**Kick-off: feed-axis servo motor, 38 N m**

We make machine-tool drives and sell them through dealers to machine builders and repair shops. They need an eight-pole AC servo motor that drives the feed axis of a large machine tool directly. We plan 3,000 a year at a works cost of about 900 dollars.

**Ratings.** 38 N m continuously at stall, 120 N m peak, 2,000 rpm and 5.9 kW, turning endlessly both ways. The amplifier is of the 200 V class and gives 30 A continuously and 100 A at peak.

**Mounting.** The flange is 174 mm square, with a 114.3 mm pilot (+0/-0.025) and four M12 screws on a 200 mm circle. The shaft end is plain, 35 mm across and 79 mm long, for a keyless clamping hub.

**Shaft load.** 4.4 kN radially at the middle of the shaft end, with 1.3 kN axially. Bearings should last 15,000 h at a mean of 1,000 rpm.

**Room.** At most 500 mm behind the flange face. Only the connectors and their seats may stand outside the flange's outline, up to 140 mm above the axis. The motor may weigh 65 kg and must hang level from a hoist.

**Surroundings.** 40 °C air, coolant spray, and oil at the flange face. IP65 with the plugs mated.

**Connections.** Existing cables end in MS-type plugs: size 24-10 for power (seven poles) and 20-29 for signals (17 poles). The amplifier supplies 5 V and expects 65,536 counts a turn over its RS-422 serial link. It must know roughly where the poles stand at power-up, and be told if the winding overheats.

**Service.** A dealer must be able to change the feedback unit without disturbing the rotor, its bearings or the power wiring, and then set its zero.

**Design reasoning**

## What the axis asks for

At 2,000 rpm, 5.9 kW is 5,900 / 209 = 28 N m, so stall at 38 N m sets the heating. The 120 N m peak sets the joints. The shaft load acts 62 mm ahead of the front bearing's middle, and the bearings are 357.5 mm apart. The front one carries 4.4 × 419.5 / 357.5 = 5.16 kN, the rear one 0.76 kN.

## Using the 174 mm square

| Choice | Taken | Rejected, and why |
|---|---|---|
| Housing | Bare stator stack, 173 mm across flats, between two end brackets | An 8 mm sleeve leaves a 158 mm stack and 3.8 mm of iron behind the slots, not 11.3. Half a pole's 3.65 mWb then needs 1.6 T there, not 0.55. It also adds a costly part. |
| Magnets | Ferrite blocks set like spokes | Neodymium shortens the stack, but the ends take 154 mm, so 346 mm is free and ferrite needs only 296. The cost aim decides. |
| Magnet position | Spokes: 2 × 25 = 50 mm of magnet width a pole | Surface magnets have at most the 41.9 mm pole pitch, and need curved blocks and a bandage in the air gap. |
| Feedback | Separate unit with its own bearings | A disc on the motor shaft would see the stack's 0.25 mm length tolerance in a 0.4 mm reading gap. |

The stack is an octagon, so the M12 screws at the flange's corners have their centres 13.5 mm outside its flats.

Four M8 tie bolts clamp the stack. At 16 N m each pulls 16 / (0.2 × 0.008) = 10 kN. Even at a friction of 0.1, the joints hold 40 kN × 0.1 × 0.085 m = 340 N m against 120. The pressure under each head is 10,000 / 69 = 145 MPa, so the cast seats limit the torque. They need A356 in temper T6, which yields near 185 MPa, against about 100 as cast; the model doesn't name the temper yet.

## Eight turns, two paths

There are 36 slots and as many coils. A phase has two parallel paths of six coils. With eight turns a coil, 48 are in series: 4.44 × 66.7 Hz × 48 × 0.945 × 3.65 mWb = 49 V at 1,000 rpm, or 1.4 N m/A. Stall then takes 27 A. Seven turns would take 31 A, more than the amplifier gives. Nine would raise 191 V between lines at 2,000 rpm, and leave almost nothing of the 200 V to drive current; eight raise 170 V. That holds with the magnets at 100 °C and 0.37 T. At 20 °C they have 0.44 T, and eight turns raise 170 × 0.44 / 0.37 = 202 V, so a cold motor falls short of 2,000 rpm unless the amplifier weakens its field. Under load the winding's reactance asks for still more voltage, so a hot motor may need this too. At 28 N m and 20 A, 200 V leaves about 56 V a phase for it, or 56 / (20 × 838) = 3.3 mH. The inductance has to be worked out before release.

Each path is one 2 mm wire, at 13.5 / 3.14 = 4.3 A/mm². A single path would need a 2.83 mm wire, which can't pass the 2.8 mm slot mouth.

Three thermal switches, one on a coil of each phase, open at 140 °C. The encoder is to report them over the serial link. Plain PET in the slots would suit the estimated 110 °C, but age quickly near 140 °C. The slot insulation is therefore PET film between aramid papers, a class F laminate good for 155 °C.

## A rotor out of the stator's scrap

Rotor sheets, 106.6 mm across, are stamped from the middle of the stator sheets, whose bore is 108. One strip and one die serve both, and the air gap is 0.7 mm. With 36 slots and eight poles, cogging repeats every 5°, so the rotor's halves are offset by 2.5°. One sheet serves both halves: the rear half's sheets are turned over.

Three stainless plates and eight riveted rods hold the core. It is bonded to the shaft over 302 mm, where 120 N m makes only 0.12 MPa of shear. The front plate is also shrunk on.

## Shaft, bearings and pilot

The shaft bends most at the shoulder behind its 35 mm end: 4.4 kN × 45 mm / 4,209 mm³ = 47 MPa, before the notch effect of the 1.5 mm fillet. The notch about doubles that, and with the peak torque's shear it comes to about 100 MPa. C45 bears about 190 in rotating bending at this size and finish.

The front bearing is a 6309 (55.3 kN). With the axial load and the rear spring's 0.12 kN, its equivalent load is 0.56 × 5.16 + 1.8 × 1.42 = 5.45 kN, which gives about 1,040 million turns, or 17,400 h at 1,000 rpm. A 6308, at about 42 kN, would last under 9,000 h.

A steel cup, the retainer, clamps the front outer ring with eight M4 screws. At 1.2 N m they pull 12 kN together, against 1.3 kN of axial load. The rear 6206 floats in a steel liner under a wave spring. A bare aluminium seat would open by 62 × 11 × 10⁻⁶ × 75 = 0.05 mm when hot.

## A feedback unit that comes off alone

The encoder sits behind the rear bearing on four M4 screws. A cross coupling drives it through slots in both shaft ends. Its 0.5 mm of float on each side takes up the stack's tolerance, and its slit prongs spring against the slots, so there is no backlash. The disc has 512 lines, to be interpolated 128 times to 65,536 counts. Further tracks give the poles' place at power-up. Slots in the flange let the zero turn by 3.5° either way.

## Coolant, leads and lifting

A lip seal closes the shaft, sealant the bracket joints, O-rings the receptacles, and a foam gasket the rear cap. Both receptacles point upward. The power one stands on a 12 mm base, which keeps its contacts out of the lead space.

Six 2.5 mm² leads, one a path, fill six power pins, and a 6 mm² earth lead the seventh. Leads and signal harness have slack loops, so receptacle and cap can be drawn off. Two M8 lifting threads lie 366 mm apart along the motor, on opposite sides of the axis.

## Materials and processes at 3,000 a year

| Pieces | Material | Process and what it asks |
|---|---|---|
| Front and rear brackets | A356, to be in temper T6 | Gravity die cast for their thick ears and bosses, machined; draft, 1 mm of stock |
| Stator and rotor sheets | M400-50A | Stamped in one die |
| Coils | Copper | Wound wire; each turn passes the slot mouth |
| Slot insulation | PET film between aramid papers, class F | Die cut; liners and wedges formed hot |
| Labels | PET | Die cut |
| Shaft | C45 | Turned, part hardened, ground; wheel run-outs |
| Rotor plates; rods | 304; C10C | Laser cut and bored; sawn and riveted |
| Tie bolts | 42CrMo4 | Upset from rod, threaded |
| Retainer, bearing liner | S355 | Turned |
| Bearing holder, encoder housing, connector base | A380 | Pressure die cast; thin walls |
| Encoder shaft and spacer; disc hub | 303; 7075-T6 | Turned |
| Coupling | PPS-GF40 | Moulded, flanks milled |
| Encoder cover; cap | PBT-GF30; PBT-GF30 V0 | Moulded |
| Cap gasket; encoder board | Foam; FR4 | Die cut; etched |

Bearings, magnets, seals, receptacles, glass optics, springs and screws are bought.

## Building and opening it

The wound stator, the rotor with both bearings, and the encoder are built apart. The rotor is screwed into the front bracket, and the stator is lowered over it with a shim sleeve in the air gap. Rear bracket, tie bolts, bearing holder, encoder and cap follow from behind, and the power receptacle from above.

To change the encoder, a dealer takes off the cap, two plugs and four screws. Rotor, bearings and power wiring stay as they are.

## Check against the brief

| Target | Verdict |
|---|---|
| 38 N m at stall, up to 30 A, 40 °C air | 27 A calculated; winding estimated at 110 °C; to be tested |
| 120 N m, up to 100 A | About 86 A before saturation; that and the cold magnets' demagnetising have to be worked out, then tested |
| 2,000 rpm, 5.9 kW on 200 V | Missed when cold without field weakening: 202 V back EMF between lines; 170 V when hot, not shown under load until the inductance is known |
| Endless turning both ways | Met: no stop or wire on the rotor |
| Flange, pilot, shaft end, plugs | Met: 174 mm, four 13.5 mm holes on 200 mm; 114.275 to 114.3 mm; plain 35 × 79 mm; 24-10 and 20-29 |
| Shaft load, 15,000 h | Met: 17,400 h by calculation |
| 500 mm behind the flange | Met: 450.4 mm |
| Flange outline; connectors to 140 mm | Met: 174 mm; 124.2 mm |
| 65 kg, hung level | Met on mass: about 55 kg; hang to be tested |
| IP65, oil at the flange | To be tested |
| Counts, pole position, overheating signal | Tracks, switches and wiring provided, the signal 15 °C below the slot insulation's limit; the board's 5 V, RS-422 circuit isn't in the model yet, and must be designed, then tested with the amplifier |
| Encoder service and zero | Met: four screws; 3.5° of travel for about 1° of error |
| 900 dollars | Not costed, which is due before release; ferrite, the bare stack and the shared die serve it |

Weak spots, of which the winding's heat stays open:

- The retainer's screws dish the front bracket and spread the pilot by an estimated 0.026 mm. The pilot therefore takes its last cut with the retainer tight.
- The winding's 110 °C is only an estimate, 30 °C below the switches' 140 °C. A heat run at 38 N m in 40 °C air must show that the switches stay shut, with the shaft held where one phase carries 27 × √2 = 38 A and makes twice the mean heat.
- At a constant 2,000 rpm, the front bearing's life halves.
- Until the disc's index passes, the poles are known only to 60 electrical degrees.
- The power contacts are too wide for these leads, so they are bought with barrel reducers.

## Strong cold magnets

The model that follows has no remedy of its own for the cold motor's 202 V. A question to the buyer therefore holds up release: can the amplifier weaken the field enough for 5.9 kW at 2,000 rpm from a cold start?

design.py (build123d, millimetres) builds the pieces and their assembly, and ends with product, the parts list, where each made piece names the folder of its shop programs. Part 1 of 3:

FILE: design.py
import math

from build123d import *


# An eight-pole AC servo motor, 38 N m and 2000 rpm, whose bare stator stack is its housing.
# Every piece has the motor's axis as z, pointing rearward, and y up. Stations are measured from the flange face.

# ---- Body
FLANGE = 174
BODY = 173  # across the octagon's flats
BODY_EDGE_R, SEAM, BLEND_R = 3, 0.5, 1.2  # corners of the octagon, chamfer at each joint with the stack, blends of the castings
FRONT_L, STACK_L, REAR_L = 46, 296, 67
REAR_AT = FRONT_L + STACK_L
BACK_AT = REAR_AT + REAR_L
CORNER_R = 85.5  # circle of the holes in the octagon's corners
TIE_ANGLES = (22.5, 112.5, 202.5, 292.5)
SPARE_ANGLES = (67.5, 157.5, 247.5, 337.5)  # the cap's screws
DOWEL_ANGLES = SPARE_ANGLES[::2]  # stacking pins and dowels
DOWEL_D, DOWEL_L, DOWEL_DEPTH, DOWEL_HOLE, DOWEL_DRILL = 6, 16, 10, 5.98, 5.8
TIE_D, TIE_L, TIE_CLEAR, TIE_THREAD = 8, 360, 9, 30
TIE_HEAD_D, TIE_HEAD_H, TIE_KEY, TIE_KEY_DEPTH = 13, 8, 6, 4.4  # as ISO 4762
DIAGONALS = (45, 135, 225, 315)

# ---- Castings
STOCK, BRACKET_STOCK = 0.6, 1  # on machined faces of pressure and of gravity die castings
DRAFT, CORE_DRAFT = 0.7, 1.5
ROOM = 164  # across the flats inside the brackets
CORNER_BOSSES = ((TIE_ANGLES, 6.5), (DOWEL_ANGLES, 6))  # angles and radius; they stay 1.8 or more clear of the winding
LIFT_X, LIFT_D, LIFT_SINK_D, LIFT_BOSS_R = 52, 8, 9.6, 9.5  # for M8 eyebolts
LIFT_THREAD, LIFT_DRILL = 14, 16.5

PILOT_D, PILOT_H = 114.29, 3.2
PILOT_RELIEF_R, PILOT_RELIEF = 60.5, 0.25
MOUNT_R, MOUNT_D = 100, 13.5
EAR_R = FLANGE / 2 - MOUNT_R * math.cos(math.radians(45))
LIP_T, LIP_STEP, LIP_SWELL_D, WEB_T, EAR_T = 5.5, 1, 15.6, 9, 17
SPOTFACE_D, SPOTFACE_AT = 25, EAR_T - BRACKET_STOCK  # seats for ISO 7089 M12 washers, one of them let into the lifting boss
TIE_MOUTH_D, TIE_MOUTH_DEPTH = 10.5, 20
FRONT_LIFT_AT = 21
FRONT_FLOOR, RIB_TOP, RIB_T = 6, 13, 4
SEAL_D, SEAL_OD, SEAL_W, SEAL_AT = 35, 52, 7, -2
FRONT_BEARING = (45, 100, 25)  # 6309: bore, outside, width
FRONT_BEARING_AT = 10
COLLAR_AT = FRONT_BEARING_AT + FRONT_BEARING[2]
BEARING_PLAY, ABUTMENT_R = 0.015, 45  # of an outer ring in its steel seat; the front ring's two shoulders
HUB_D, HUB_FOOT, HUB_TOP = FRONT_BEARING[1] - 0.04, 6.5, 11  # the spigot that centres the retainer, probed and held to 0.03, and the top of its screws' bosses
RETAINER_OD, RETAINER_FLANGE_D, RETAINER_T, RETAINER_LIP, RETAINER_SCREW_R = 107, 133, 3.5, 2, 60.5
RETAINER_AT = HUB_TOP + 0.3  # the flange stands off the bosses with the narrowest bearing too, so the screws clamp the outer ring
RETAINER_ANGLES = range(0, 360, 45)
RETAINER_THREAD, RETAINER_DRILL, M4_SINK_D = 7.5, 8.6, 9

# ---- Rear bracket
NOTCH_R, NOTCH_AT = 10, 49
TIE_CORE_D, TIE_CORE_L = TIE_CLEAR - 2 * BRACKET_STOCK, (NOTCH_AT + BRACKET_STOCK) / 2  # the tie bolts' holes are cored from both ends, then drilled
TIE_CHILL_AT = 12  # a chill in the die lies against the foot of each of their bosses
PAD_W, PAD_FROM, PAD_TOP = 45, 21, 88
POWER_AT = 45  # the receptacle's and the lifting hole's place on the bracket
LEAD_HOLE_D = 34
POWER_THREAD, POWER_DRILL, POWER_RIB_D, POWER_RIB_Y = 6.2, 7.2, 12.5, 83.5  # ribs under the pad keep its screw holes blind
REAR_FLOOR, OPENING_D = 60, 110
HOLDER_SCREW_R, HOLDER_BOSS_AT = 62, 54
EARTH_D, EARTH_R, EARTH_ANGLE, EARTH_AT, EARTH_WAY = 5, 63, 30, 52, 125
SWITCH_HOLE_R, SWITCH_HOLE_ANGLE, SWITCH_SEAT_D = 71.5, 325, 17.5
GROMMET_PANEL, SWITCH_GROMMET, LAMP_GROMMET = 1.5, (12, 8, 16, 2), (5, 3, 8, 1.5)  # hole, bore, outside, lip; the larger passes the thermal plug
PALM_D, PALM_HOLE, PALM_T, BARREL_D, BARREL_BORE, BARREL_AT, BARREL_L = 9.5, 5.3, 1.7, 5.5, 3.8, 10.25, 8  # the earth lead's ring terminal
LOCK_WASHER = (5.1, 9.2, 1.2)  # DIN 127 B
M3_THREAD, M3_CLEAR, M4_CLEAR, M5_CLEAR = 7, 3.4, 4.5, 5.5

# ---- Stator: 36 slots, two layers, span 4; a phase has two parallel paths of 6 coils of 8 turns, and each set of three paths its own star point.
# 4.44 x 66.7 Hz x 48 turns x 0.945 x 3.65 mWb = 49 V at 1000 rpm with the magnets at 100 C (Br 0.37 T), which is 1.4 N m/A.
# A phase has 0.098 ohm cold, so 27 A lose 300 W hot: in 40 C air the frame reaches 95 C and the winding 110 C.
SHEET, BLOCK_L = 0.5, 37
SHEETS = round(STACK_L / SHEET)  # a sheet more or less brings the pressed stack within 0.25 of its length
BORE_D, SLOTS, SPAN = 108, 36, 4
SLOT_PITCH = 360 / SLOTS
INNER_LAYER, OUTER_LAYER, SLOT_W, SLOT_MOUTH = 61, 70, 6.8, 2.8
SLOT_FROM, SLOT_TO = 58.8, 71.8  # the middles of the slot's round ends
STACK_TIE_D, STACK_PIN_D = 8.5, 6.1
FILM, CUFF, WEDGE_ARC, LINER_CURL = 0.3, 2.5, 130, 62  # slot insulation
FILM_L = STACK_L + 2 * CUFF
TAB_W, TAB_FROM, TAB_TO = 11, 3, 20  # the separators' wide ends form a band between the two layers of each end winding
PAPER, PAPERS = (8, 30), ((60, -5, 15, -2, 44), (71, 12, 17, 0, -39))  # phase papers on a coil's inner and outer leg: radius, angle, height, turn, slope
WIRE_D, ENAMEL, WIRE_PITCH = 2, 0.015, 2.06  # one enamelled wire, which passes the slot's mouth turn by turn
COIL_BEND_R, CROSSOVER_L, CROSSOVER_R = 6, 20, 20
BUNDLE = ((1, -1), (1, 0), (1, 1), (0, 1), (-1, 1), (-1, 0), (0, 0), (0, -1), (-1, -1))  # the places of the turns, outward and across; they lie in order
COIL_STRAIGHT, KNUCKLE = 5, ((59.5, 0, 25), (75, -2, 27))  # the knuckle's two corners, by radius, angle and height over the stack
COIL_ENDS, COIL_END_ANGLE, COIL_LEAD = (68, 60), -1, 33  # radii of a coil's start and finish
LACING_D, LACING_BEND_R, LACINGS = 0.7, 3, 12  # cord round each end winding, at every third tooth
LACING_RADII, LACING_FOOT, LACING_TOPS, LEAD_TIE_TOPS = (55.3, 75.7), 2.6, (26.6, 23.5), (41, 41)  # the tops over its inner and outer side
SWITCH, SWITCH_FROM, SWITCH_LEAD_R = (14, 6, 3), 5, 77.5  # it lies along the wires of a coil's outer leg, from so far up the leg
SWITCH_COILS = (24, 27, 30)  # one of each phase
LINK_D, LEAD_D, EARTH_LEAD_D, THIN_D, LAMP_LEAD_D = 3, 3.2, 4.2, 1.2, 1  # cables
LINK_AT, BIGHT_AT, BIGHT_FROM, BIGHT_R, BIGHT_ANGLE = 35.5, 39, 43, 10, 30  # their ways behind the winding
EARTH_LOOP_R, EARTH_LOOP_AT, HARNESS_LOOP_R, HARNESS_LOOP_Y, HARNESS_AT = 14, 46, 28, 10, 443  # their slack

# ---- Rotor: ferrite spokes between laminated poles, in two halves that are offset against cogging
POLES, ROTOR_D, SKEW = 8, 106.6, 2.5
MAGNET, MAGNET_FROM, MAGNET_PLAY = (25, 13, 72), 26.5, 0.1
ROTOR_BORE, ROTOR_RING_D, BRIDGE_W, POLE_GAP = 45, 49, 0.6, 9
PLATE_D, PLATE_T = 104, 6
BALANCE_R, BALANCE_D, BALANCE_L = 45, 8, 6  # set screws in the end plates, 90 g mm each, balance the rotor to G2.5 (240 g mm)
HALF_L = (STACK_L - PLATE_T) / 2
HALF_SHEETS = round(HALF_L / SHEET)  # each comes out of a stator sheet's middle
CORE_AT, CORE_L = FRONT_L - PLATE_T, STACK_L + 2 * PLATE_T
ROD_R, ROD_D, ROD_HOLE, ROD_HEAD_D, ROD_HEAD_H = 41, 8, 8.1, 12, 2
KEY_W, KEY_L, KEY_DEPTH, KEYWAY_TO = 5, 10, 3, 24.8  # DIN 6885 A; it clocks the core, and the shrink fit and the bond carry the torque

# ---- Shaft
OUTPUT_D, OUTPUT_L = 35, 79
JOURNAL_AT, SHOULDER_R = 5.5, 1.5
CLIP_OD, CLIP_T, CLIP_SLOT, CLIP_GROOVE = 51, 1.7, 1.85, 42.5  # the groove is that of DIN 471
COLLAR_D, NECK_D = 54, 37
BEARING_PRESS, SHRINK, CORE_PLAY = 0.01, 0.06, 0.04  # between ground faces: only the front plate is shrunk on, the rest of the core slides on
REAR_BEARING = (30, 62, 16)  # 6206
FRONT_RACE, REAR_RACE = (62.2, 17.5), (40.3, 9.5)  # the inner ring's outside and the ball
REAR_BEARING_AT = 372
WAVE, SMALL_WAVE = (61.6, 52.3, 0.7, 2.8), (21.6, 17.8, 0.3, 1.2)  # outside, bore, sheet, height as fitted; they stand 4.5 and 2.06 high when free
SHAFT_END, DRIVE_D, DRIVE_SLOT, DRIVE_DEPTH = 393, 18, 4, 6.5
DRIVE_MOUTH_W, DRIVE_MOUTH_DEPTH = 4.6, 4  # the slots' mouths are wider, so the coupling's prongs bear near their tips

# ---- Bearing holder, from the rear bracket's back face
HOLDER_D, HOLDER_T, HOLDER_SPIGOT_L, HOLDER_SEAT = 136, 5, 7, -13.5
HOLDER_FLOOR = REAR_BEARING_AT + REAR_BEARING[2] + WAVE[3] - BACK_AT
HOLDER_MOUTH = REAR_BEARING_AT - 1 - BACK_AT
HOLDER_BOSS_END = -24
LINER_D, LINER_PRESS = 68, 0.09  # the rear bearing floats in a steel liner, which is still 0.04 tight at 100 C
LINER_CHAMFER = 0.8  # the bearing's lead-in, and the boring tool's run-out at the holder's floor
FIT = 0.03  # play of spigots

# ---- Encoder, from its seat in the holder
ENCODER_AT = BACK_AT + HOLDER_SEAT
ENCODER_SPIGOT_D, ENCODER_SPIGOT_L, ENCODER_FLANGE_D, ENCODER_FLANGE_T, ENCODER_SCREW_R = 30, 3, 91, 4, 40.8
ZERO_TRAVEL = 5  # of each screw in its slot: the zero can be set by 3.5 degrees either way
ENCODER_D, ENCODER_WALL, ENCODER_WEB, ENCODER_THROAT = 68, 3, 14.5, 20
SMALL_BEARING, SMALL_BEARING_AT = (8, 22, 7), 9.3  # 608
SPACER_AT, SPACER_T = SMALL_BEARING_AT + SMALL_BEARING[2], SMALL_WAVE[3]
DISC_HUB_AT = SPACER_AT + SPACER_T + SMALL_BEARING[2]
DISC_D, DISC_BORE, DISC_T, DISC_AT, DISC_HUB_D, ABUTMENT_D = 48, 12, 1, DISC_HUB_AT + 3, 20, 11.5
DISC_FLAT, HUB_KEY_W, HUB_KEY_L, HUB_KEY_DEPTH, HUB_KEYWAY_TO = 5.3, 2, 6, 1.2, 5  # a flat and a DIN 6885 A key clock the disc to the drive slot
# The lamp's 0.15 chip lies in the lens's focus, so the light is parallel within 15 mrad: the lines, 0.245 apart, blur by 0.006 across the gap.
LAMP_R, LAMP_ANGLE, LAMP_D, LENS, MASK, READ_GAP = 20, 180, 4.7, (6, 1.5, 0.96), (7, 7, 0.5), 0.4  # the lens: across, rim, bulge
MASK_AT = DISC_AT - READ_GAP - MASK[2]
LENS_AT, BARREL_TOP, MASK_CHANNEL = MASK_AT - 2.75, MASK_AT + 0.4, MASK[0] + FIT
LAMP_WIRE_R, LAMP_WIRE_ANGLE = 25.7, 210
BOARD_AT, BOARD_D, BOARD_T, BOARD_BORE, BOARD_HOLE = DISC_AT + 3, 66, 1.6, 14, 3.2
BOARD_SCREW_R, BOARD_ANGLES = 29, (30, 150, 270)
SOCKET_R, SOCKET_PITCH, SOCKET_H, PLUG_H = 22, 2, 5.6, 7.3  # Harwin L-Tek
SOCKETS = (((2, 4), 90), ((1, 2), 330))  # rows and ways in a row, and angle: harness, thermal switches
COVER_WALL, COVER_ROOM, COVER_SKIRT, COVER_WELL_R = 2, 4, 19, 3.6
COUPLING_T, COUPLING_TONGUE, COUPLING_FLOAT = 2, 6.5, 0.5  # the float on each side takes up the stack's tolerance
TONGUE_W, TONGUE_SLIT, TONGUE_STOCK = DRIVE_SLOT + 0.09, 2.1, 0.2  # each prong presses with 28 N; slot and tongue are held to 0.02
ENCODER_HEAD_AT = SHAFT_END + COUPLING_T + 2 * COUPLING_FLOAT - ENCODER_AT
ENCODER_SHAFT_END, HUB_KEY_MIDDLE = DISC_HUB_AT + HUB_KEY_L + 1.5, DISC_HUB_AT + HUB_KEY_L / 2

# ---- Cap and seals
GASKET_T, GASKET_GAP, GASKET_BAND = 2, 1.35, 4  # closed-cell foam as cut, as squeezed, width
CORD, GROOVE_W, GROOVE_DEPTH, POWER_RING, SIGNAL_RING = 1.5, 2.3, 1.2, 37, 28  # ISO 3601 O-rings, squeezed by a fifth
CAP_AT = BACK_AT + GASKET_GAP
CAP, CAP_L, CAP_WALL, CAP_DRAFT, CAP_EDGE_R = 172, 40, 3, 2.5, 5
CAP_LIP_T = 4.4  # the thickest wall that the resin moulds soundly
CAP_FLAT, CAP_SIDE, CAP_SIDE_TO, CAP_STEP, CAP_STEP_FROM = 84, 78.5, 29, 73, 36  # behind its lip the cap is drawn in at top, bottom and sides
CAP_PAD_W, CAP_PAD_TOP, CAP_PAD_BLEND, SIGNAL_AT = 50, 88, 2, 20
CAP_SCREW_R, CAP_GROOVE_R, M4_THREAD, M4_DRILL = 87.5, 4.5, 12.5, 16
CAP_FOOT_D = 8  # a foot round each screw stands on the bracket and sets the gasket's squeeze
CAP_PAD_T, INSERT_D, INSERT_L, INSERT_HOLE = 3.6, 4, 5.7, 6.5
CAP_RIB_W, CAP_RIB_H = 7.4, 8  # two ribs under the pad hold the inserts in blind holes
RIB_CORE_D, RIB_CORE_GRID = 2.6, (31.6, 19)  # they are cored out under the receptacle's flange

# ---- Receptacles to MIL-DTL-5015: thread, bore, height over the flange, flange, hole spacing, rear body, pin, pin tips below the rim
POWER = dict(thread=38.1, bore=33.2, high=21, flange=44.5, holes=34.9, rear=33, pin=3.6, sunk=3)  # MS3452W24-10P
SIGNAL = dict(thread=31.75, bore=27, high=19, flange=38.1, holes=29.4, rear=27.5, pin=1.6, sunk=7)  # MS3102R20-29P
SHELL_FLANGE_T, SHELL_REAR_L, CUP_L, THREAD_PITCH = 3.2, 8, 5, 25.4 / 18
CUP_END = -SHELL_REAR_L - CUP_L
POWER_PINS = [(9.2, 60 * k) for k in range(6)] + [(0, 0)]
SIGNAL_PINS = [(9, 15 + 30 * k) for k in range(12)] + [(4.5, a) for a in DIAGONALS] + [(0, 0)]
BASE_H, BASE_CORNER_R = 12, 4.5

# ---- Rating label
LABEL, LABEL_FILM, LABEL_T, LABEL_X, LABEL_AT = (52, 51), (64, 59), 0.1, 1.5, 310.5


def polar(r, angle, z=0):
    return Vector(r * math.cos(math.radians(angle)), r * math.sin(math.radians(angle)), z)


def ring(r, angles, z=0):
    """Places round the axis, each with its x pointing outward."""
    return [Pos(polar(r, a, z)) * Rot(0, 0, a) for a in angles]


def square(side):
    return [(x * side / 2, y * side / 2) for x, y in ((1, 1), (-1, 1), (-1, -1), (1, -1))]


def on_top(y, z):
    """A level plane over the axis at station z; its own y points to the front."""
    return Plane(origin=(0, y, z), x_dir=(1, 0, 0), z_dir=(0, 1, 0))


def profile(*corners):
    """Half a section, through corners (r, z) or (r, z, fillet)."""
    with BuildSketch(Plane.XZ) as half:
        Polygon(*[c[:2] for c in corners], align=None)
        for r, z, radius in (c for c in corners if len(c) == 3):
            fillet(half.vertices().sort_by_distance((r, z, 0))[0], radius)
    return half.sketch


def bore(corners):
    """The section of the room inside a turned contour."""
    return profile((0, corners[0][1]), *corners, (0, corners[-1][1]))


def octagon(flats, radius, z=0):
    with BuildSketch(Plane.XY.offset(z)) as outline:
        RegularPolygon(flats / 2, 8, major_radius=False, rotation=22.5)
        fillet(outline.vertices(), radius)
    return outline.sketch


def lobed(z):
    """The room in a bracket: an octagon, less a boss in each corner that has a tie bolt or a dowel."""
    with BuildSketch(Plane.XY.offset(z)) as outline:
        RegularPolygon(ROOM / 2, 8, major_radius=False, rotation=22.5)
        for angles, r in CORNER_BOSSES:
            with Locations(*ring(CORNER_R, angles)):
                Circle(r, mode=Mode.SUBTRACT)
        fillet(outline.vertices(), 4)
    return outline.sketch


def pins(places, d, depth, draft=CORE_DRAFT):
    """Tapered pins or bosses that rise from each place along its z."""
    with BuildPart() as pin:
        Cone(d / 2, d / 2 - depth * math.tan(math.radians(draft)), depth, align=(Align.CENTER, Align.CENTER, Align.MIN))
    return [place * pin.part for place in places]


def holes(places, d, depth, drill=None, deep=None):
    """Holes that sink from each place against its z. A tapped one is d across to its depth, then as drilled, with the drill's point."""
    steps = [(drill / 2, -depth), (drill / 2, -deep), (0, -deep - drill / 2 * math.tan(math.radians(20)))] if drill else [(0, -depth)]
    with BuildPart() as hole:
        revolve(profile((0, 1), (d / 2, 1), (d / 2, -depth), *steps), Axis.Z)
    return [place * hole.part for place in places]


def countersinks(places, d):
    with BuildPart() as sink:
        revolve(profile((0, 1), (d / 2 + 1, 1), (0, -d / 2)), Axis.Z)
    return [place * sink.part for place in places]


def seam(flats, radius):
    """What a chamfer takes off an octagon's rim; the rim is at z = 0, the piece above it."""
    with BuildPart() as corner:
        Box(2 * flats, 2 * flats, 2 * SEAM, align=(Align.CENTER, Align.CENTER, Align.MIN))
        extrude(octagon(flats + 2 * SEAM, radius + SEAM, 2 * SEAM), 2 * SEAM, dir=(0, 0, -1), taper=45, mode=Mode.SUBTRACT)
    return corner.part


def ring_groove(ring_d, inward=0):
    """For an O-ring of that bore, sunk from z = 0; widened inward, it opens into a hole."""
    r = ring_d / 2 - 0.1
    with BuildPart() as groove:
        revolve(profile((r - inward, 0), (r + GROOVE_W, 0), (r + GROOVE_W - 0.15, -GROOVE_DEPTH), (r + 0.15 - inward, -GROOVE_DEPTH)), Axis.Z)
    return groove.part


def flipped(places):
    return [place * Rot(180, 0, 0) for place in places]


def at_height(shape, z):
    return shape.edges().filter_by(lambda e: abs(e.bounding_box().min.Z - z) < 1e-3 and abs(e.bounding_box().max.Z - z) < 1e-3)


# ---------------------------------------------------------------- brackets

FRONT_FACE = [(PILOT_D / 2 - 0.5, -PILOT_H), (PILOT_D / 2, 0.5 - PILOT_H), (PILOT_D / 2, PILOT_RELIEF), (PILOT_RELIEF_R, 0)]
SEAL_BORE = [(SEAL_OD / 2 + 0.4, -2.5), (SEAL_OD / 2, -1.5), (SEAL_OD / 2, SEAL_AT + SEAL_W), (25, SEAL_AT + SEAL_W), (25, 7.5)]
HUB_FACE_R, HUB_ROOM_R = RETAINER_FLANGE_D / 2 + 1, HUB_D / 2 + 5
FRONT_LIFT = on_top(FLANGE / 2, FRONT_LIFT_AT).location * Pos(-LIFT_X, 0)
REAR_LIFT = on_top(BODY / 2, POWER_AT).location * Pos(LIFT_X, 0)
POWER_SCREWS = [on_top(PAD_TOP, POWER_AT).location * Pos(x, y) for x, y in square(POWER["holes"])]


def front_casting():
    """The front bracket as it leaves the die, which parts at the back of the flange's lip."""
    rim = FRONT_L + BRACKET_STOCK
    with BuildSketch(Plane.XY.offset(LIP_T)) as flange:
        RectangleRounded(FLANGE, FLANGE, EAR_R)
    with BuildPart() as envelope:
        extrude(flange.sketch, rim - LIP_T, taper=DRAFT)
    with BuildPart() as lifting_boss:
        with BuildSketch(on_top(FLANGE / 2, 0)) as plan:
            outer, back = -LIFT_X - LIFT_BOSS_R, -FRONT_LIFT_AT - LIFT_BOSS_R
            Polygon((-20, -LIP_T - 1), (outer - 0.8, -LIP_T - 1), (outer, back), (-20, back), align=None)
            fillet(plan.vertices().sort_by_distance((outer, back, 0))[0], LIFT_BOSS_R)
        extrude(amount=-35)
        add(envelope.part, mode=Mode.INTERSECT)
        fillet(lifting_boss.faces().sort_by(Axis.Y)[-1].edges().sort_by(Axis.Z)[-1], BLEND_R)
    with BuildPart() as ears:
        with BuildSketch(Plane.XY.offset(LIP_T)):
            with Locations(*ring(MOUNT_R - 15, DIAGONALS)):
                SlotCenterToCenter(30, 2 * EAR_R)
        extrude(amount=EAR_T - LIP_T, taper=DRAFT)
        fillet(at_height(ears, EAR_T), 1.5)
    with BuildPart() as room:
        extrude(lobed(rim), rim - FRONT_FLOOR, dir=(0, 0, -1), taper=CORE_DRAFT)
        fillet(at_height(room, FRONT_FLOOR), 2)
    with BuildPart() as casting:
        extrude(flange.sketch, WEB_T - LIP_T, taper=DRAFT)
        extrude(octagon(FLANGE, BODY_EDGE_R + 0.5, LIP_T), rim - LIP_T, taper=DRAFT)
        add(ears.part)
        add(lifting_boss.part)
        with BuildSketch(Plane.YX.offset(-LIP_T)):
            RectangleRounded(FLANGE - 2 * LIP_STEP, FLANGE - 2 * LIP_STEP, EAR_R - LIP_STEP)
        extrude(amount=LIP_T + BRACKET_STOCK, taper=CORE_DRAFT)
        add(pins(flipped(ring(CORNER_R, TIE_ANGLES, LIP_T)), LIP_SWELL_D, LIP_T + BRACKET_STOCK))  # the lip swells round the tie bolts' holes
        add(room.part, mode=Mode.SUBTRACT)
        hub, top = HUB_D / 2 + BRACKET_STOCK, FRONT_BEARING_AT + BRACKET_STOCK
        revolve(profile((0, 3), (0, top), (hub - 0.2, top), (hub, FRONT_FLOOR, 1.5), (hub + 2, FRONT_FLOOR), (hub + 2, 3)), Axis.Z)  # the retainer's spigot
        with BuildSketch(Plane.XY.offset(FRONT_FLOOR - 1)):
            with PolarLocations((RETAINER_SCREW_R + ROOM / 2 + 1) / 2, len(RETAINER_ANGLES)):
                Rectangle(ROOM / 2 + 1 - RETAINER_SCREW_R, RIB_T + 1)
        extrude(amount=RIB_TOP - FRONT_FLOOR + 1, taper=3)
        add(pins(ring(RETAINER_SCREW_R, RETAINER_ANGLES, FRONT_FLOOR - 1), 10, HUB_TOP + BRACKET_STOCK - FRONT_FLOOR + 1))
        pilot, nose = PILOT_D / 2 + BRACKET_STOCK, -PILOT_H - BRACKET_STOCK
        revolve(profile((0, 1), (0, nose), (pilot, nose), (pilot + 0.3, 1)), Axis.Z)
        rings = [(54.3, nose), (53.6, -1, 0.8), (44.6, -1, 0.8), (44, -2.5), (42.4, -2.5), (41.4, 4, 1.5), (35.8, 4, 1.5), (35, -1.8), (32.3, -1.8), (32, -2.5)]
        floor = FRONT_BEARING_AT - 1.5
        cored = [(25, -2.5), (24.6, 4), (24, 4), (23.9, LIP_T), (24, 6.5), (29, 6.5, 1.5), (33, floor, 1.5), (ABUTMENT_R - 0.5, floor, 1.5), (ABUTMENT_R, top)]
        revolve(bore(rings + cored), Axis.Z, mode=Mode.SUBTRACT)
        add(pins(ring(CORNER_R, TIE_ANGLES, -BRACKET_STOCK), TIE_MOUTH_D, TIE_MOUTH_DEPTH + BRACKET_STOCK, 2), mode=Mode.SUBTRACT)
        add(pins(flipped(ring(MOUNT_R, DIAGONALS, EAR_T)), MOUNT_D - 2 * BRACKET_STOCK, EAR_T + BRACKET_STOCK, 2), mode=Mode.SUBTRACT)
    return casting.part


def make_front_bracket():
    with BuildPart() as bracket:
        add(front_casting())
        revolve(profile((50, -5), (50, -PILOT_H), *FRONT_FACE, (130, 0), (130, -5)), Axis.Z, mode=Mode.SUBTRACT)
        revolve(bore(SEAL_BORE), Axis.Z, mode=Mode.SUBTRACT)
        revolve(bore([(HUB_FACE_R, RIB_TOP + 1), (HUB_FACE_R, HUB_TOP), (HUB_ROOM_R, HUB_TOP), (HUB_ROOM_R, HUB_FOOT), (HUB_D / 2, HUB_FOOT),
                      (HUB_D / 2, FRONT_BEARING_AT - 0.5), (HUB_D / 2 - 0.5, FRONT_BEARING_AT)]), Axis.Z, mode=Mode.SUBTRACT)
        split(bisect_by=Plane.XY.offset(FRONT_L), keep=Keep.BOTTOM)
        add(Pos(0, 0, FRONT_L) * Rot(180, 0, 0) * seam(BODY, BODY_EDGE_R), mode=Mode.SUBTRACT)
        add(holes(ring(MOUNT_R, DIAGONALS, EAR_T), MOUNT_D, EAR_T), mode=Mode.SUBTRACT)
        add(holes(ring(MOUNT_R, DIAGONALS, FRONT_L), SPOTFACE_D, FRONT_L - SPOTFACE_AT), mode=Mode.SUBTRACT)
        add(holes(ring(CORNER_R, TIE_ANGLES, FRONT_L), TIE_D, FRONT_L - TIE_MOUTH_DEPTH), mode=Mode.SUBTRACT)
        add(holes(ring(CORNER_R, DOWEL_ANGLES, FRONT_L), DOWEL_HOLE, DOWEL_DEPTH, DOWEL_DRILL, DOWEL_DEPTH + 0.5), mode=Mode.SUBTRACT)
        add(holes(ring(RETAINER_SCREW_R, RETAINER_ANGLES, HUB_TOP), 4, RETAINER_THREAD, 3.3, RETAINER_DRILL), mode=Mode.SUBTRACT)
        add(holes([FRONT_LIFT], LIFT_D, LIFT_THREAD, 6.8, LIFT_DRILL), mode=Mode.SUBTRACT)
        add(countersinks([FRONT_LIFT], LIFT_SINK_D), mode=Mode.SUBTRACT)
    return bracket.part


OPENING = [(OPENING_D / 2 + 0.5, REAR_L), (OPENING_D / 2, REAR_L - 0.5), (OPENING_D / 2, REAR_FLOOR - 1)]


def rear_outside():
    """The rear bracket's outer body. A slide forms its top, with the connector's pad and the lifting boss."""
    length = REAR_L + 2 * BRACKET_STOCK
    with BuildPart() as envelope:
        with BuildSketch(Plane.XY.offset(-BRACKET_STOCK)):
            Rectangle(BODY, BODY)
        extrude(amount=length, taper=DRAFT)
    with BuildPart() as lifting_boss:
        with BuildSketch(on_top(BODY / 2 - 40, POWER_AT)):
            with Locations((LIFT_X - 15, 0)):
                SlotCenterToCenter(30, 2 * LIFT_BOSS_R + 2)
        extrude(amount=40, taper=2)
        add(envelope.part, mode=Mode.INTERSECT)
        fillet(lifting_boss.faces().sort_by(Axis.Y)[-1].edges(), BLEND_R)
    with BuildPart() as body:
        extrude(octagon(BODY, BODY_EDGE_R, -BRACKET_STOCK), length, taper=DRAFT)
        add(lifting_boss.part)
        with BuildSketch(on_top(PAD_TOP - 4, PAD_FROM - 0.5)):
            RectangleRounded(PAD_W + 1, 60, BASE_CORNER_R, align=(Align.CENTER, Align.MAX))
        extrude(amount=4 + BRACKET_STOCK, taper=5)
        split(bisect_by=Plane.XY.offset(REAR_L + BRACKET_STOCK), keep=Keep.BOTTOM)
        top = body.faces().sort_by_distance((0, BODY / 2, PAD_FROM / 2))[0]
        fillet([e for e in top.edges() if abs(e.center().X) < PAD_W / 2 + 1 and e.center().Z > PAD_FROM / 2], BLEND_R)  # round the pad's foot
    return body.part


def rear_room():
    """What the die's core forms in the rear bracket."""
    with BuildPart() as room:
        extrude(lobed(-BRACKET_STOCK), REAR_FLOOR + BRACKET_STOCK, taper=CORE_DRAFT)
        fillet(at_height(room, REAR_FLOOR), 2)
        floor = REAR_FLOOR + 1
        add(pins(flipped(ring(CORNER_R, TIE_ANGLES, floor)), 2 * NOTCH_R + 9, floor - NOTCH_AT + 5, 3), mode=Mode.SUBTRACT)
        add(pins(flipped(ring(CAP_SCREW_R, SPARE_ANGLES[1::2], floor)), 11, floor - REAR_L + M4_DRILL + 3, 3), mode=Mode.SUBTRACT)
        add(pins(flipped(ring(HOLDER_SCREW_R, DIAGONALS, floor)), 11.5, floor - HOLDER_BOSS_AT, 3), mode=Mode.SUBTRACT)
        add(pins(flipped(ring(EARTH_R, [EARTH_ANGLE], floor)), 12.5, floor - EARTH_AT, 3), mode=Mode.SUBTRACT)
        add(pins(flipped([Pos(side * POWER["holes"] / 2, POWER_RIB_Y, floor) for side in (-1, 1)]), POWER_RIB_D, floor - PAD_FROM - 1), mode=Mode.SUBTRACT)
        add(pins([Pos(0, 0, REAR_FLOOR - 1)], OPENING_D - 2 * BRACKET_STOCK, REAR_L + BRACKET_STOCK - REAR_FLOOR + 1, 3))
    return room.part


def rear_side_core():
    """The slide's pin, which forms the leads' way."""
    return pins(flipped([on_top(PAD_TOP + BRACKET_STOCK, POWER_AT).location]), LEAD_HOLE_D, 14, 3)[0]


def rear_tie_cores():
    """The die's pins that hollow the tie bolts' bosses: four from the rim, and four from the notches that meet them halfway."""
    ends = ring(CORNER_R, TIE_ANGLES, -BRACKET_STOCK), flipped(ring(CORNER_R, TIE_ANGLES, NOTCH_AT))
    return [pins(places, TIE_CORE_D, TIE_CORE_L) for places in ends]


def rear_casting():
    with BuildPart() as casting:
        add(rear_outside())
        with BuildSketch(Plane.XY.offset(REAR_L + BRACKET_STOCK).reverse()):
            with Locations(*ring(CORNER_R + 8, [-a for a in TIE_ANGLES])):
                SlotCenterToCenter(16, 2 * NOTCH_R + 0.6)
        extrude(amount=REAR_L + BRACKET_STOCK - NOTCH_AT, taper=2, mode=Mode.SUBTRACT)  # notches for the tie bolts' heads
        edges = [e for e in casting.edges(Select.NEW) if NOTCH_AT + 1 < e.center().Z < REAR_L]
        fillet([e for e in edges if abs(e.center().X) > PAD_W / 2 + 3 or e.center().Y < 0], BLEND_R)  # all but the one that runs into the pad
        add(rear_room(), mode=Mode.SUBTRACT)
        add(rear_side_core(), mode=Mode.SUBTRACT)
        for cores in rear_tie_cores():
            add(cores, mode=Mode.SUBTRACT)
    return casting.part


def make_rear_bracket():
    with BuildPart() as bracket:
        add(rear_casting())
        split(bisect_by=Plane.XY, keep=Keep.TOP)
        split(bisect_by=Plane.XY.offset(REAR_L), keep=Keep.BOTTOM)
        split(bisect_by=on_top(PAD_TOP, 0), keep=Keep.BOTTOM)
        add(seam(BODY, BODY_EDGE_R), mode=Mode.SUBTRACT)
        revolve(bore(OPENING), Axis.Z, mode=Mode.SUBTRACT)
        add(holes(ring(CORNER_R, TIE_ANGLES, NOTCH_AT), TIE_CLEAR, NOTCH_AT), mode=Mode.SUBTRACT)
        add(holes(flipped(ring(CORNER_R, DOWEL_ANGLES)), DOWEL_HOLE, DOWEL_DEPTH, DOWEL_DRILL, DOWEL_DEPTH + 0.5), mode=Mode.SUBTRACT)
        add(holes(ring(CAP_SCREW_R, SPARE_ANGLES, REAR_L), 4, M4_THREAD, 3.3, M4_DRILL), mode=Mode.SUBTRACT)
        add(holes(ring(HOLDER_SCREW_R, DIAGONALS, REAR_L), 5, REAR_L - HOLDER_BOSS_AT), mode=Mode.SUBTRACT)
        for d, depth in ((SWITCH_GROMMET[0], REAR_L - REAR_FLOOR + 0.5), (SWITCH_SEAT_D, REAR_L - REAR_FLOOR - GROMMET_PANEL)):
            add(holes(ring(SWITCH_HOLE_R, [SWITCH_HOLE_ANGLE], REAR_L), d, depth), mode=Mode.SUBTRACT)
        add(holes(ring(EARTH_R, [EARTH_ANGLE], REAR_L), EARTH_D, REAR_L - EARTH_AT), mode=Mode.SUBTRACT)
        add(holes(POWER_SCREWS, 3, POWER_THREAD, 2.5, POWER_DRILL), mode=Mode.SUBTRACT)
        add(holes([REAR_LIFT], LIFT_D, LIFT_THREAD, 6.8, LIFT_DRILL), mode=Mode.SUBTRACT)
        add(countersinks([REAR_LIFT], LIFT_SINK_D), mode=Mode.SUBTRACT)
    return bracket.part


HOLDER_SPIGOT = [((OPENING_D - FIT) / 2 - 0.8, -HOLDER_SPIGOT_L - 1), ((OPENING_D - FIT) / 2, -HOLDER_SPIGOT_L), ((OPENING_D - FIT) / 2, 0)]
HOLDER_BORE = [(LINER_D / 2 + 0.5, HOLDER_MOUTH), (LINER_D / 2, HOLDER_MOUTH + 0.5), (LINER_D / 2, HOLDER_FLOOR), (ENCODER_SPIGOT_D / 2, HOLDER_FLOOR), (ENCODER_SPIGOT_D / 2, HOLDER_SEAT + 1)]
HOLDER_DISH_R = ENCODER_FLANGE_D / 2 + 1


def holder_casting():
    """A dish that closes the rear bracket: the rear bearing sits in front of its floor, and the encoder behind."""
    seat, floor, spigot = LINER_D / 2, HOLDER_FLOOR, OPENING_D / 2
    with BuildPart() as casting:
        revolve(profile(
            (ENCODER_SPIGOT_D / 2 - STOCK, HOLDER_SEAT + STOCK), (HOLDER_DISH_R + 3, HOLDER_SEAT + STOCK, 1.5), (HOLDER_DISH_R + 4, HOLDER_T, 1.5),
            (HOLDER_D / 2 - 0.3, HOLDER_T, 1), (HOLDER_D / 2, -STOCK), (spigot + STOCK + 0.2, -STOCK, 0.6), (spigot + STOCK - 0.1, -HOLDER_SPIGOT_L),
            (spigot - 1, -HOLDER_SPIGOT_L - 1), (spigot - 1.5, floor + 1, 3), (seat + 4.5, floor + 1, 2), (seat + 3.9, HOLDER_MOUTH - STOCK),
            (seat - 0.4, HOLDER_MOUTH - STOCK), (seat - 1, floor - STOCK, 0.6), (ENCODER_SPIGOT_D / 2 - 0.3, floor - STOCK)), Axis.Z)
        add(pins(flipped(ring(ENCODER_SCREW_R, DIAGONALS, floor + 2)), 12.5, floor + 2 - HOLDER_BOSS_END, 3))
        add(pins(flipped(ring(ENCODER_SCREW_R, DIAGONALS, HOLDER_SEAT + STOCK)), 3, 8, 2), mode=Mode.SUBTRACT)
    return casting.part


def make_bearing_holder():
    with BuildPart() as holder:
        add(holder_casting())
        split(bisect_by=Plane.XY.offset(HOLDER_MOUTH), keep=Keep.TOP)
        revolve(profile(*HOLDER_SPIGOT, (HOLDER_D, 0), (HOLDER_D, HOLDER_SPIGOT[0][1])), Axis.Z, mode=Mode.SUBTRACT)
        revolve(bore(HOLDER_BORE), Axis.Z, mode=Mode.SUBTRACT)
        revolve(bore([(ENCODER_SPIGOT_D / 2, HOLDER_SEAT - 0.5), (ENCODER_SPIGOT_D / 2 + 0.5, HOLDER_SEAT), (HOLDER_DISH_R, HOLDER_SEAT), (HOLDER_DISH_R, HOLDER_SEAT + 2)]), Axis.Z, mode=Mode.SUBTRACT)
        add(holes(ring(HOLDER_SCREW_R, DIAGONALS, HOLDER_T), M5_CLEAR, HOLDER_T), mode=Mode.SUBTRACT)
        add(holes(ring(ENCODER_SCREW_R, DIAGONALS, HOLDER_SEAT), 4, HOLDER_SEAT - HOLDER_BOSS_END), mode=Mode.SUBTRACT)
    return holder.part


LINER_R, LINER_SEAT_R = (LINER_D + LINER_PRESS) / 2, (REAR_BEARING[1] + BEARING_PLAY) / 2
LINER_OUTSIDE = [(LINER_R - 0.6, HOLDER_FLOOR), (LINER_R, HOLDER_FLOOR - 0.6), (LINER_R, HOLDER_MOUTH)]
LINER_BORE = [(LINER_SEAT_R + LINER_CHAMFER, HOLDER_MOUTH), (LINER_SEAT_R, HOLDER_MOUTH + LINER_CHAMFER),
              (LINER_SEAT_R, HOLDER_FLOOR - LINER_CHAMFER), (LINER_SEAT_R + LINER_CHAMFER, HOLDER_FLOOR)]


def make_bearing_liner():
    """Its bore is sized last: it is bored after pressing into the holder, so the seat is straight and the bearing slides."""
    with BuildPart() as liner:
        revolve(profile(*LINER_OUTSIDE, *LINER_BORE), Axis.Z)
    return liner.part


RETAINER_NOSE, RETAINER_BACK, RETAINER_END = HUB_FOOT + 0.5, RETAINER_AT + RETAINER_T, COLLAR_AT + RETAINER_LIP
RETAINER_SEAT_R = (FRONT_BEARING[1] + BEARING_PLAY) / 2
RETAINER_BORE = [(RETAINER_SEAT_R + 0.5, RETAINER_NOSE), (RETAINER_SEAT_R, RETAINER_NOSE + 0.5), (RETAINER_SEAT_R, COLLAR_AT), (ABUTMENT_R, COLLAR_AT), (ABUTMENT_R, RETAINER_END)]
RETAINER_CUP = [(RETAINER_OD / 2 - 1, RETAINER_END), (RETAINER_OD / 2, RETAINER_END - 1), (RETAINER_OD / 2, RETAINER_BACK), (RETAINER_FLANGE_D / 2, RETAINER_BACK)]
RETAINER_MOUTH = [(RETAINER_OD / 2, RETAINER_NOSE), (RETAINER_OD / 2, RETAINER_AT), (RETAINER_FLANGE_D / 2, RETAINER_AT)]


def make_bearing_retainer():
    """A steel cup that goes onto the rotor with the front bearing. One bore takes the bearing and the bracket's spigot, and the screws stand outside the rotor."""
    screws = ring(RETAINER_SCREW_R, RETAINER_ANGLES, RETAINER_BACK)
    with BuildPart() as retainer:
        revolve(profile(*RETAINER_BORE, *RETAINER_CUP, *RETAINER_MOUTH[::-1]), Axis.Z)
        add(holes(screws, M4_CLEAR, RETAINER_T), mode=Mode.SUBTRACT)
        add(countersinks(screws, M4_SINK_D), mode=Mode.SUBTRACT)
    return retainer.part


# ---------------------------------------------------------------- stator

def stator_slot():
    with BuildSketch() as slot:
        with Locations(((SLOT_FROM + SLOT_TO) / 2, 0)):
            SlotCenterToCenter(SLOT_TO - SLOT_FROM, SLOT_W)
        with Locations((BORE_D / 2 + 1, 0)):
            Rectangle(3, SLOT_MOUTH)
    return slot.sketch


def make_stator_lamination():
    slot = stator_slot()
    with BuildPart() as lamination:
        with BuildSketch():
            add(octagon(BODY, BODY_EDGE_R))
            Circle(BORE_D / 2, mode=Mode.SUBTRACT)
            with PolarLocations(0, SLOTS):
                add(slot, mode=Mode.SUBTRACT)
            for angles, d in ((TIE_ANGLES, STACK_TIE_D), (DOWEL_ANGLES, STACK_PIN_D)):
                with Locations(*ring(CORNER_R, angles)):
                    Circle(d / 2, mode=Mode.SUBTRACT)
        extrude(amount=SHEET)
    return lamination.part


def make_slot_liner():
    """A channel that lines a slot up to its mouth; the origin is the middle of the slot's round bottom."""
    leg, lip = SLOT_TO - SLOT_FROM, polar(SLOT_W, 90 + LINER_CURL)
    with BuildPart() as liner:
        with BuildSketch():
            with Locations((-leg / 2, 0)):
                SlotCenterToCenter(leg, SLOT_W)
                SlotCenterToCenter(leg, SLOT_W - 2 * FILM, mode=Mode.SUBTRACT)
            Polygon((-leg, 0), (lip.X - leg, lip.Y), (lip.X - leg, -lip.Y), align=None, mode=Mode.SUBTRACT)
        extrude(amount=FILM_L)
    return liner.part


def make_slot_wedge():
    """A curved strip inside the liner's lips, which shuts the slot's mouth."""
    r = SLOT_W / 2 - FILM
    with BuildPart() as wedge:
        revolve(profile((r - FILM, 0), (r, 0), (r, FILM_L), (r - FILM, FILM_L)), Axis.Z, WEDGE_ARC)
    return wedge.part


def make_phase_separator():
    """A strip across the slot, between its two coil sides, with a tab at each end; z = 0 is the stack's front face."""
    with BuildPart() as strip:
        with BuildSketch(Plane.YZ):
            with Locations((0, STACK_L / 2)):
                Rectangle(SLOT_W - 2 * FILM, STACK_L + 2 * TAB_TO)
                with GridLocations(0, STACK_L + TAB_FROM + TAB_TO, 1, 2):
                    Rectangle(TAB_W, TAB_TO - TAB_FROM)
        extrude(amount=FILM / 2, both=True)
    return strip.part


def make_phase_paper():
    with BuildPart() as paper:
        Box(*PAPER, FILM)
    return paper.part


def coil_turn(outward, across):
    """The eight corners of the turn in that place of the bundle, each with its bend radius, from the rear end of the inner side on."""
    half = SPAN * SLOT_PITCH / 2
    end = [(INNER_LAYER, -half, COIL_STRAIGHT), *KNUCKLE, (OUTER_LAYER, half, COIL_STRAIGHT)]
    middle = [polar(r, a, STACK_L + h) for r, a, h in end] + [polar(r, a, -h) for r, a, h in reversed(end)]
    offset, corners = polar(outward * WIRE_PITCH, -half) + polar(across * WIRE_PITCH, 90 - half), []
    for last, here, following in zip(middle[-1:] + middle, middle, middle[1:] + middle):
        come, go = (here - last).normalized(), (following - here).normalized()
        inward = (go - come * go.dot(come)).normalized()
        corners.append((here + offset - come * (offset.dot(come + go) / come.dot(come + go)), round(COIL_BEND_R - offset.dot(inward), 1)))
        offset = offset.rotate(Axis((0, 0, 0), come.cross(go)), come.get_angle(go))
    return corners


def coil_corners():
    """The wire of one diamond coil from start to finish; z = 0 is the stack's front face. In the inner side each turn crosses over into the next place."""
    turns, corners = [coil_turn(*place) for place in BUNDLE], []
    for k, (turn, following) in enumerate(zip(turns, turns[1:]), 1):
        z = STACK_L * (1 - k / len(turns))
        crossover = [(Vector(p.X, p.Y, z + side * CROSSOVER_L / 2), CROSSOVER_R) for side, (p, _) in ((-1, turn[-1]), (1, following[0]))]
        corners += turn[2:] + crossover + following[:2]
    start, finish = (polar(r, COIL_END_ANGLE, STACK_L + COIL_LEAD) for r in COIL_ENDS)
    return [(start, 0), *corners, (finish, 0)]


def make_coil():
    corners = coil_corners()
    with BuildPart() as coil:
        with BuildLine() as path:
            at = corners[0][0]
            for (last, _), (here, radius), (following, _) in zip(corners, corners[1:], corners[2:]):
                come, go = (here - last).normalized(), (following - here).normalized()
                setback = radius * math.tan(math.radians(come.get_angle(go) / 2))
                Line(at, here - come * setback)
                at = here + go * setback
                TangentArc(here - come * setback, at, tangent=come)
            Line(at, corners[-1][0])
        with BuildSketch(Plane(corners[0][0], z_dir=corners[1][0] - corners[0][0])):
            Circle(WIRE_D / 2 + ENAMEL)
        sweep(path=path.wire())
    return coil.part


def switch_seat():
    """The plane that touches the outermost wires of a coil's rear outer leg; its x runs up the leg."""
    (knuckle, _), (foot, _) = coil_turn(0, -1)[2:4]
    along = (knuckle - foot).normalized()
    outward = along.cross(coil_turn(1, -1)[3][0] - foot).normalized()
    return Plane(foot + along * SWITCH_FROM + outward * (WIRE_D / 2 + ENAMEL), x_dir=along, z_dir=outward)


def make_lacing(tops):
    inner, outer = LACING_RADII
    with BuildPart() as cord:
        with BuildLine(Plane.XZ) as path:
            FilletPolyline((inner, LACING_FOOT), *zip(LACING_RADII, tops), (outer, LACING_FOOT), radius=LACING_BEND_R, close=True)
        with BuildSketch(Plane(path.wire() @ 0, z_dir=path.wire() % 0)):
            Circle(LACING_D / 2)
        sweep(path=path.wire())
    return cord.part


def make_tie_bolt():
    r, head = TIE_D / 2, TIE_HEAD_D / 2
    with BuildPart() as bolt:
        revolve(bore([(r - 0.6, -TIE_L), (r, 0.6 - TIE_L), (r, 0), (head, 0), (head, TIE_HEAD_H)]), Axis.Z)
        add(holes([Pos(0, 0, TIE_HEAD_H)], TIE_KEY - 0.1, TIE_KEY_DEPTH, TIE_KEY - 0.1, TIE_KEY_DEPTH + 0.4), mode=Mode.SUBTRACT)
        with BuildSketch(Plane.XY.offset(TIE_HEAD_H)):
            RegularPolygon(TIE_KEY / 2, 6, major_radius=False)
        extrude(amount=-TIE_KEY_DEPTH, mode=Mode.SUBTRACT)
    return bolt.part


def make_thermal_switch():
    with BuildPart() as switch:
        Box(*SWITCH, align=(Align.MIN, Align.CENTER, Align.MIN))
        fillet(switch.edges().filter_by(Axis.X), 0.8)
    return switch.part


# ---------------------------------------------------------------- rotor

MAGNET_ANGLES = [(k + 0.5) * 360 / POLES + SKEW / 2 for k in range(POLES)]
ROD_ANGLES = [k * 360 / POLES for k in range(POLES)]
BALANCE_ANGLES = [a + 180 / POLES for a in ROD_ANGLES]

def magnet_pocket():
    """A magnet's room, open to the air gap between two lips, with the flux barrier under it."""
    wide = MAGNET[1] + 2 * MAGNET_PLAY
    with BuildSketch() as pocket:
        Circle(MAGNET_FROM + 1.5)
        Circle(ROTOR_RING_D / 2, mode=Mode.SUBTRACT)
        apex, flank = BRIDGE_W / 2 / math.sin(math.pi / POLES), polar(ROTOR_D / 2, 180 / POLES)
        Polygon((apex, 0), (apex + flank.X, -flank.Y), (apex + flank.X, flank.Y), align=None, mode=Mode.INTERSECT)
        with Locations((MAGNET_FROM - MAGNET_PLAY, 0)):
            Rectangle(MAGNET[0] + 2 * MAGNET_PLAY, wide, align=(Align.MIN, Align.CENTER))
        with Locations((ROTOR_D / 2 + 0.2, 0)):
            Rectangle(3, POLE_GAP, align=(Align.MAX, Align.CENTER))
    return pocket.sketch


def make_rotor_lamination():
    pocket = magnet_pocket()
    with BuildPart() as lamination:
        with BuildSketch():
            Circle(ROTOR_D / 2)
            Circle(ROTOR_BORE / 2, mode=Mode.SUBTRACT)
            with Locations(*ring(0, MAGNET_ANGLES)):
                add(pocket, mode=Mode.SUBTRACT)
            with Locations(*ring(ROD_R, ROD_ANGLES)):
                Circle(ROD_HOLE / 2, mode=Mode.SUBTRACT)
        extrude(amount=SHEET)
    return lamination.part


def make_magnet():
    with BuildPart() as magnet:
        Box(*MAGNET, align=(Align.MIN, Align.CENTER, Align.MIN))
        chamfer(magnet.edges().filter_by(Axis.Z), 0.4)
    return magnet.part


def make_rotor_plate():
    with BuildPart() as plate:
        revolve(profile((ROTOR_BORE / 2 + 0.5, 0), (PLATE_D / 2, 0), (PLATE_D / 2, PLATE_T), (ROTOR_BORE / 2, PLATE_T), (ROTOR_BORE / 2, 0.5)), Axis.Z)
        with BuildSketch():
            Rectangle(KEYWAY_TO, KEY_W + FIT, align=(Align.MIN, Align.CENTER))
            with Locations(*ring(ROD_R, ROD_ANGLES)):
                Circle(ROD_HOLE / 2)
            with Locations(*ring(BALANCE_R, BALANCE_ANGLES)):
                Circle(BALANCE_D / 2)
        extrude(amount=PLATE_T, mode=Mode.SUBTRACT)
    return plate.part


def make_rotor_rod():
    """As riveted over the end plates."""
    r, head = ROD_D / 2, ROD_HEAD_D / 2
    with BuildPart() as rod:
        revolve(bore([(head, -ROD_HEAD_H, 1), (head, 0), (r, 0), (r, CORE_L), (head, CORE_L), (head, CORE_L + ROD_HEAD_H, 1)]), Axis.Z)
    return rod.part


FRONT_JOURNAL_D, REAR_JOURNAL_D = FRONT_BEARING[0] + BEARING_PRESS, REAR_BEARING[0] + BEARING_PRESS
PLATE_SEAT_D, CORE_SEAT_D = ROTOR_BORE + SHRINK, ROTOR_BORE - CORE_PLAY
REAR_JOURNAL_END = REAR_BEARING_AT + REAR_BEARING[2] + 0.5
RELIEF_W, RELIEF_DEPTH = 2, 0.3  # run-outs for the grinding wheel
# Each step of the shaft: diameter, from, to, chamfer at its free end. The first three face the front, the others the rear.
SHAFT_STEPS = [(OUTPUT_D, -OUTPUT_L, JOURNAL_AT, 1), (FRONT_JOURNAL_D, JOURNAL_AT, COLLAR_AT, 0.5), (COLLAR_D, COLLAR_AT, CORE_AT, 0.5),
               (PLATE_SEAT_D, CORE_AT, FRONT_L, 0), (CORE_SEAT_D, FRONT_L, CORE_AT + CORE_L + 2, 1), (NECK_D, CORE_AT + CORE_L + 2, REAR_BEARING_AT, 0.5),
               (REAR_JOURNAL_D, REAR_BEARING_AT, REAR_JOURNAL_END, 0.8), (DRIVE_D, REAR_JOURNAL_END, SHAFT_END, 0.5)]
# Grooves: root diameter, from, width.
SHAFT_GROOVES = [(CLIP_GROOVE, FRONT_BEARING_AT - CLIP_SLOT, CLIP_SLOT), (FRONT_BEARING[0] - 2 * RELIEF_DEPTH, COLLAR_AT - RELIEF_W, RELIEF_W),
                 (REAR_BEARING[0] - 2 * RELIEF_DEPTH, REAR_BEARING_AT, RELIEF_W)]
KEY_AT = FRONT_L - KEY_L / 2


def drive_slot(end):
    """The coupling's slot in the end of a shaft: it sinks against the plane's z, and runs along its x."""
    with BuildPart() as slot:
        for wide, depth in ((DRIVE_SLOT, DRIVE_DEPTH), (DRIVE_MOUTH_W, DRIVE_MOUTH_DEPTH)):
            with BuildSketch(end):
                Rectangle(2 * DRIVE_D, wide)
            extrude(amount=-depth)
    return slot.part


def make_shaft():
    front = [c for d, a, b, edge in SHAFT_STEPS[:3] for c in ((d / 2 - edge, a), (d / 2, a + edge), (d / 2, b))]
    rear = [c for d, a, b, edge in SHAFT_STEPS[3:] for c in dict.fromkeys(((d / 2, a), (d / 2, b - edge), (d / 2 - edge, b)))]
    with BuildPart() as shaft:
        revolve(bore(front + rear), Axis.Z)
        fillet(at_height(shaft, JOURNAL_AT).sort_by(SortBy.RADIUS)[0], SHOULDER_R)
        for d, a, wide in SHAFT_GROOVES:
            revolve(profile((d / 2, a), (COLLAR_D, a), (COLLAR_D, a + wide), (d / 2, a + wide)), Axis.Z, mode=Mode.SUBTRACT)
        with BuildSketch(Plane.YZ.offset(ROTOR_BORE / 2 - KEY_DEPTH)):
            with Locations((0, KEY_AT)):
                SlotOverall(KEY_L, KEY_W, rotation=90)
        extrude(amount=2 * KEY_W, mode=Mode.SUBTRACT)
        add(drive_slot(Plane((0, 0, SHAFT_END), x_dir=(0, 1, 0), z_dir=(0, 0, 1))), mode=Mode.SUBTRACT)
    return shaft.part


# ---------------------------------------------------------------- encoder

ENCODER_SPIGOT = [((ENCODER_SPIGOT_D - FIT) / 2 - 0.5, -ENCODER_SPIGOT_L), ((ENCODER_SPIGOT_D - FIT) / 2, 0.5 - ENCODER_SPIGOT_L), ((ENCODER_SPIGOT_D - FIT) / 2, 0)]
SMALL_SEAT_R = (SMALL_BEARING[1] + FIT) / 2  # a wave spring holds the outer rings apart while they are bonded in
ENCODER_BORE = [(SMALL_SEAT_R + 0.4, DISC_HUB_AT), (SMALL_SEAT_R, DISC_HUB_AT - 0.4), (SMALL_SEAT_R, SMALL_BEARING_AT),
                (ENCODER_THROAT / 2, SMALL_BEARING_AT), (ENCODER_THROAT / 2, -ENCODER_SPIGOT_L - 1)]


def encoder_casting():
    """A hub and an outer wall, joined by a web that carries the barrel for lamp, lens and reticle."""
    hub, wall, top, web = ENCODER_SPIGOT_D / 2 + STOCK, ENCODER_D / 2, BOARD_AT + STOCK, ENCODER_WEB + ENCODER_WALL
    inner, foot = wall - ENCODER_WALL, -ENCODER_SPIGOT_L - STOCK
    with BuildPart() as casting:
        revolve(profile(
            (ENCODER_THROAT / 2 - 0.4, foot), (hub - 0.2, foot), (hub + 0.6, ENCODER_WEB, 1), (inner - 0.2, ENCODER_WEB, 1), (inner + 0.5, -STOCK),
            (ENCODER_FLANGE_D / 2, -STOCK), (ENCODER_FLANGE_D / 2 - 0.3, ENCODER_FLANGE_T), (wall + 0.3, ENCODER_FLANGE_T, 1), (wall - 0.2, top),
            (inner + 0.4, top), (inner - 0.2, web, 1), (hub - 0.8, web, 1), (hub - 1.1, DISC_HUB_AT), (SMALL_BEARING[1] / 2 - 0.3, DISC_HUB_AT),
            (SMALL_BEARING[1] / 2 - 0.9, SMALL_BEARING_AT + STOCK), (ENCODER_THROAT / 2 - 0.9, SMALL_BEARING_AT + STOCK)), Axis.Z)
        add(pins(ring(BOARD_SCREW_R, BOARD_ANGLES, web - 1), 8, top - web + 1, 2.5))
        add(pins(ring(LAMP_R, [LAMP_ANGLE], web - 1), 11.5, BARREL_TOP - web + 1, 3))
        with BuildSketch(Plane.XY.offset(web - 1)):
            with Locations(*ring(hub - 0.5, [LAMP_ANGLE])):
                Rectangle(4.5, 8)
        extrude(amount=DISC_HUB_AT - web + 1, taper=3)  # joins the barrel to the hub
        add(pins(flipped(ring(LAMP_R, [LAMP_ANGLE], BARREL_TOP)), LAMP_D - 0.5, BARREL_TOP - web), mode=Mode.SUBTRACT)
        add(pins(flipped(ring(LAMP_WIRE_R, [LAMP_WIRE_ANGLE], web + 1)), LAMP_GROMMET[2] + 1.5, ENCODER_WALL + 1 - GROMMET_PANEL, 5), mode=Mode.SUBTRACT)
    return casting.part


def make_encoder_housing():
    with BuildPart() as housing:
        add(encoder_casting())
        split(bisect_by=Plane.XY.offset(BOARD_AT), keep=Keep.BOTTOM)
        revolve(profile((0, -5), (0, -ENCODER_SPIGOT_L), *ENCODER_SPIGOT, (50, 0), (50, -5)), Axis.Z, mode=Mode.SUBTRACT)
        revolve(bore(ENCODER_BORE), Axis.Z, mode=Mode.SUBTRACT)
        with BuildSketch():
            with Locations(*ring(ENCODER_SCREW_R, DIAGONALS)):
                SlotCenterToCenter(ZERO_TRAVEL, M4_CLEAR, rotation=90)
        extrude(amount=ENCODER_FLANGE_T, mode=Mode.SUBTRACT)
        add(holes(ring(BOARD_SCREW_R, BOARD_ANGLES, BOARD_AT), 3, M3_THREAD + 1, 2.5, M3_THREAD + 4), mode=Mode.SUBTRACT)
        for d, floor in ((LAMP_D + 0.1, ENCODER_WEB), (LENS[0] + 0.05, LENS_AT)):
            add(holes(ring(LAMP_R, [LAMP_ANGLE], BARREL_TOP), d, BARREL_TOP - floor), mode=Mode.SUBTRACT)
        with Locations(*ring(LAMP_R, [LAMP_ANGLE], MASK_AT)):
            Box(MASK_CHANNEL, 12, 1, align=(Align.CENTER, Align.CENTER, Align.MIN), mode=Mode.SUBTRACT)  # sets the reticle's gap, radius and angle
        add(holes(ring(LAMP_WIRE_R, [LAMP_WIRE_ANGLE], ENCODER_WEB + ENCODER_WALL), LAMP_GROMMET[0], ENCODER_WALL), mode=Mode.SUBTRACT)
    return housing.part


SPINDLE_R, HUB_KEY_AT = (SMALL_BEARING[0] + BEARING_PRESS / 2) / 2, SMALL_BEARING[0] / 2 - HUB_KEY_DEPTH
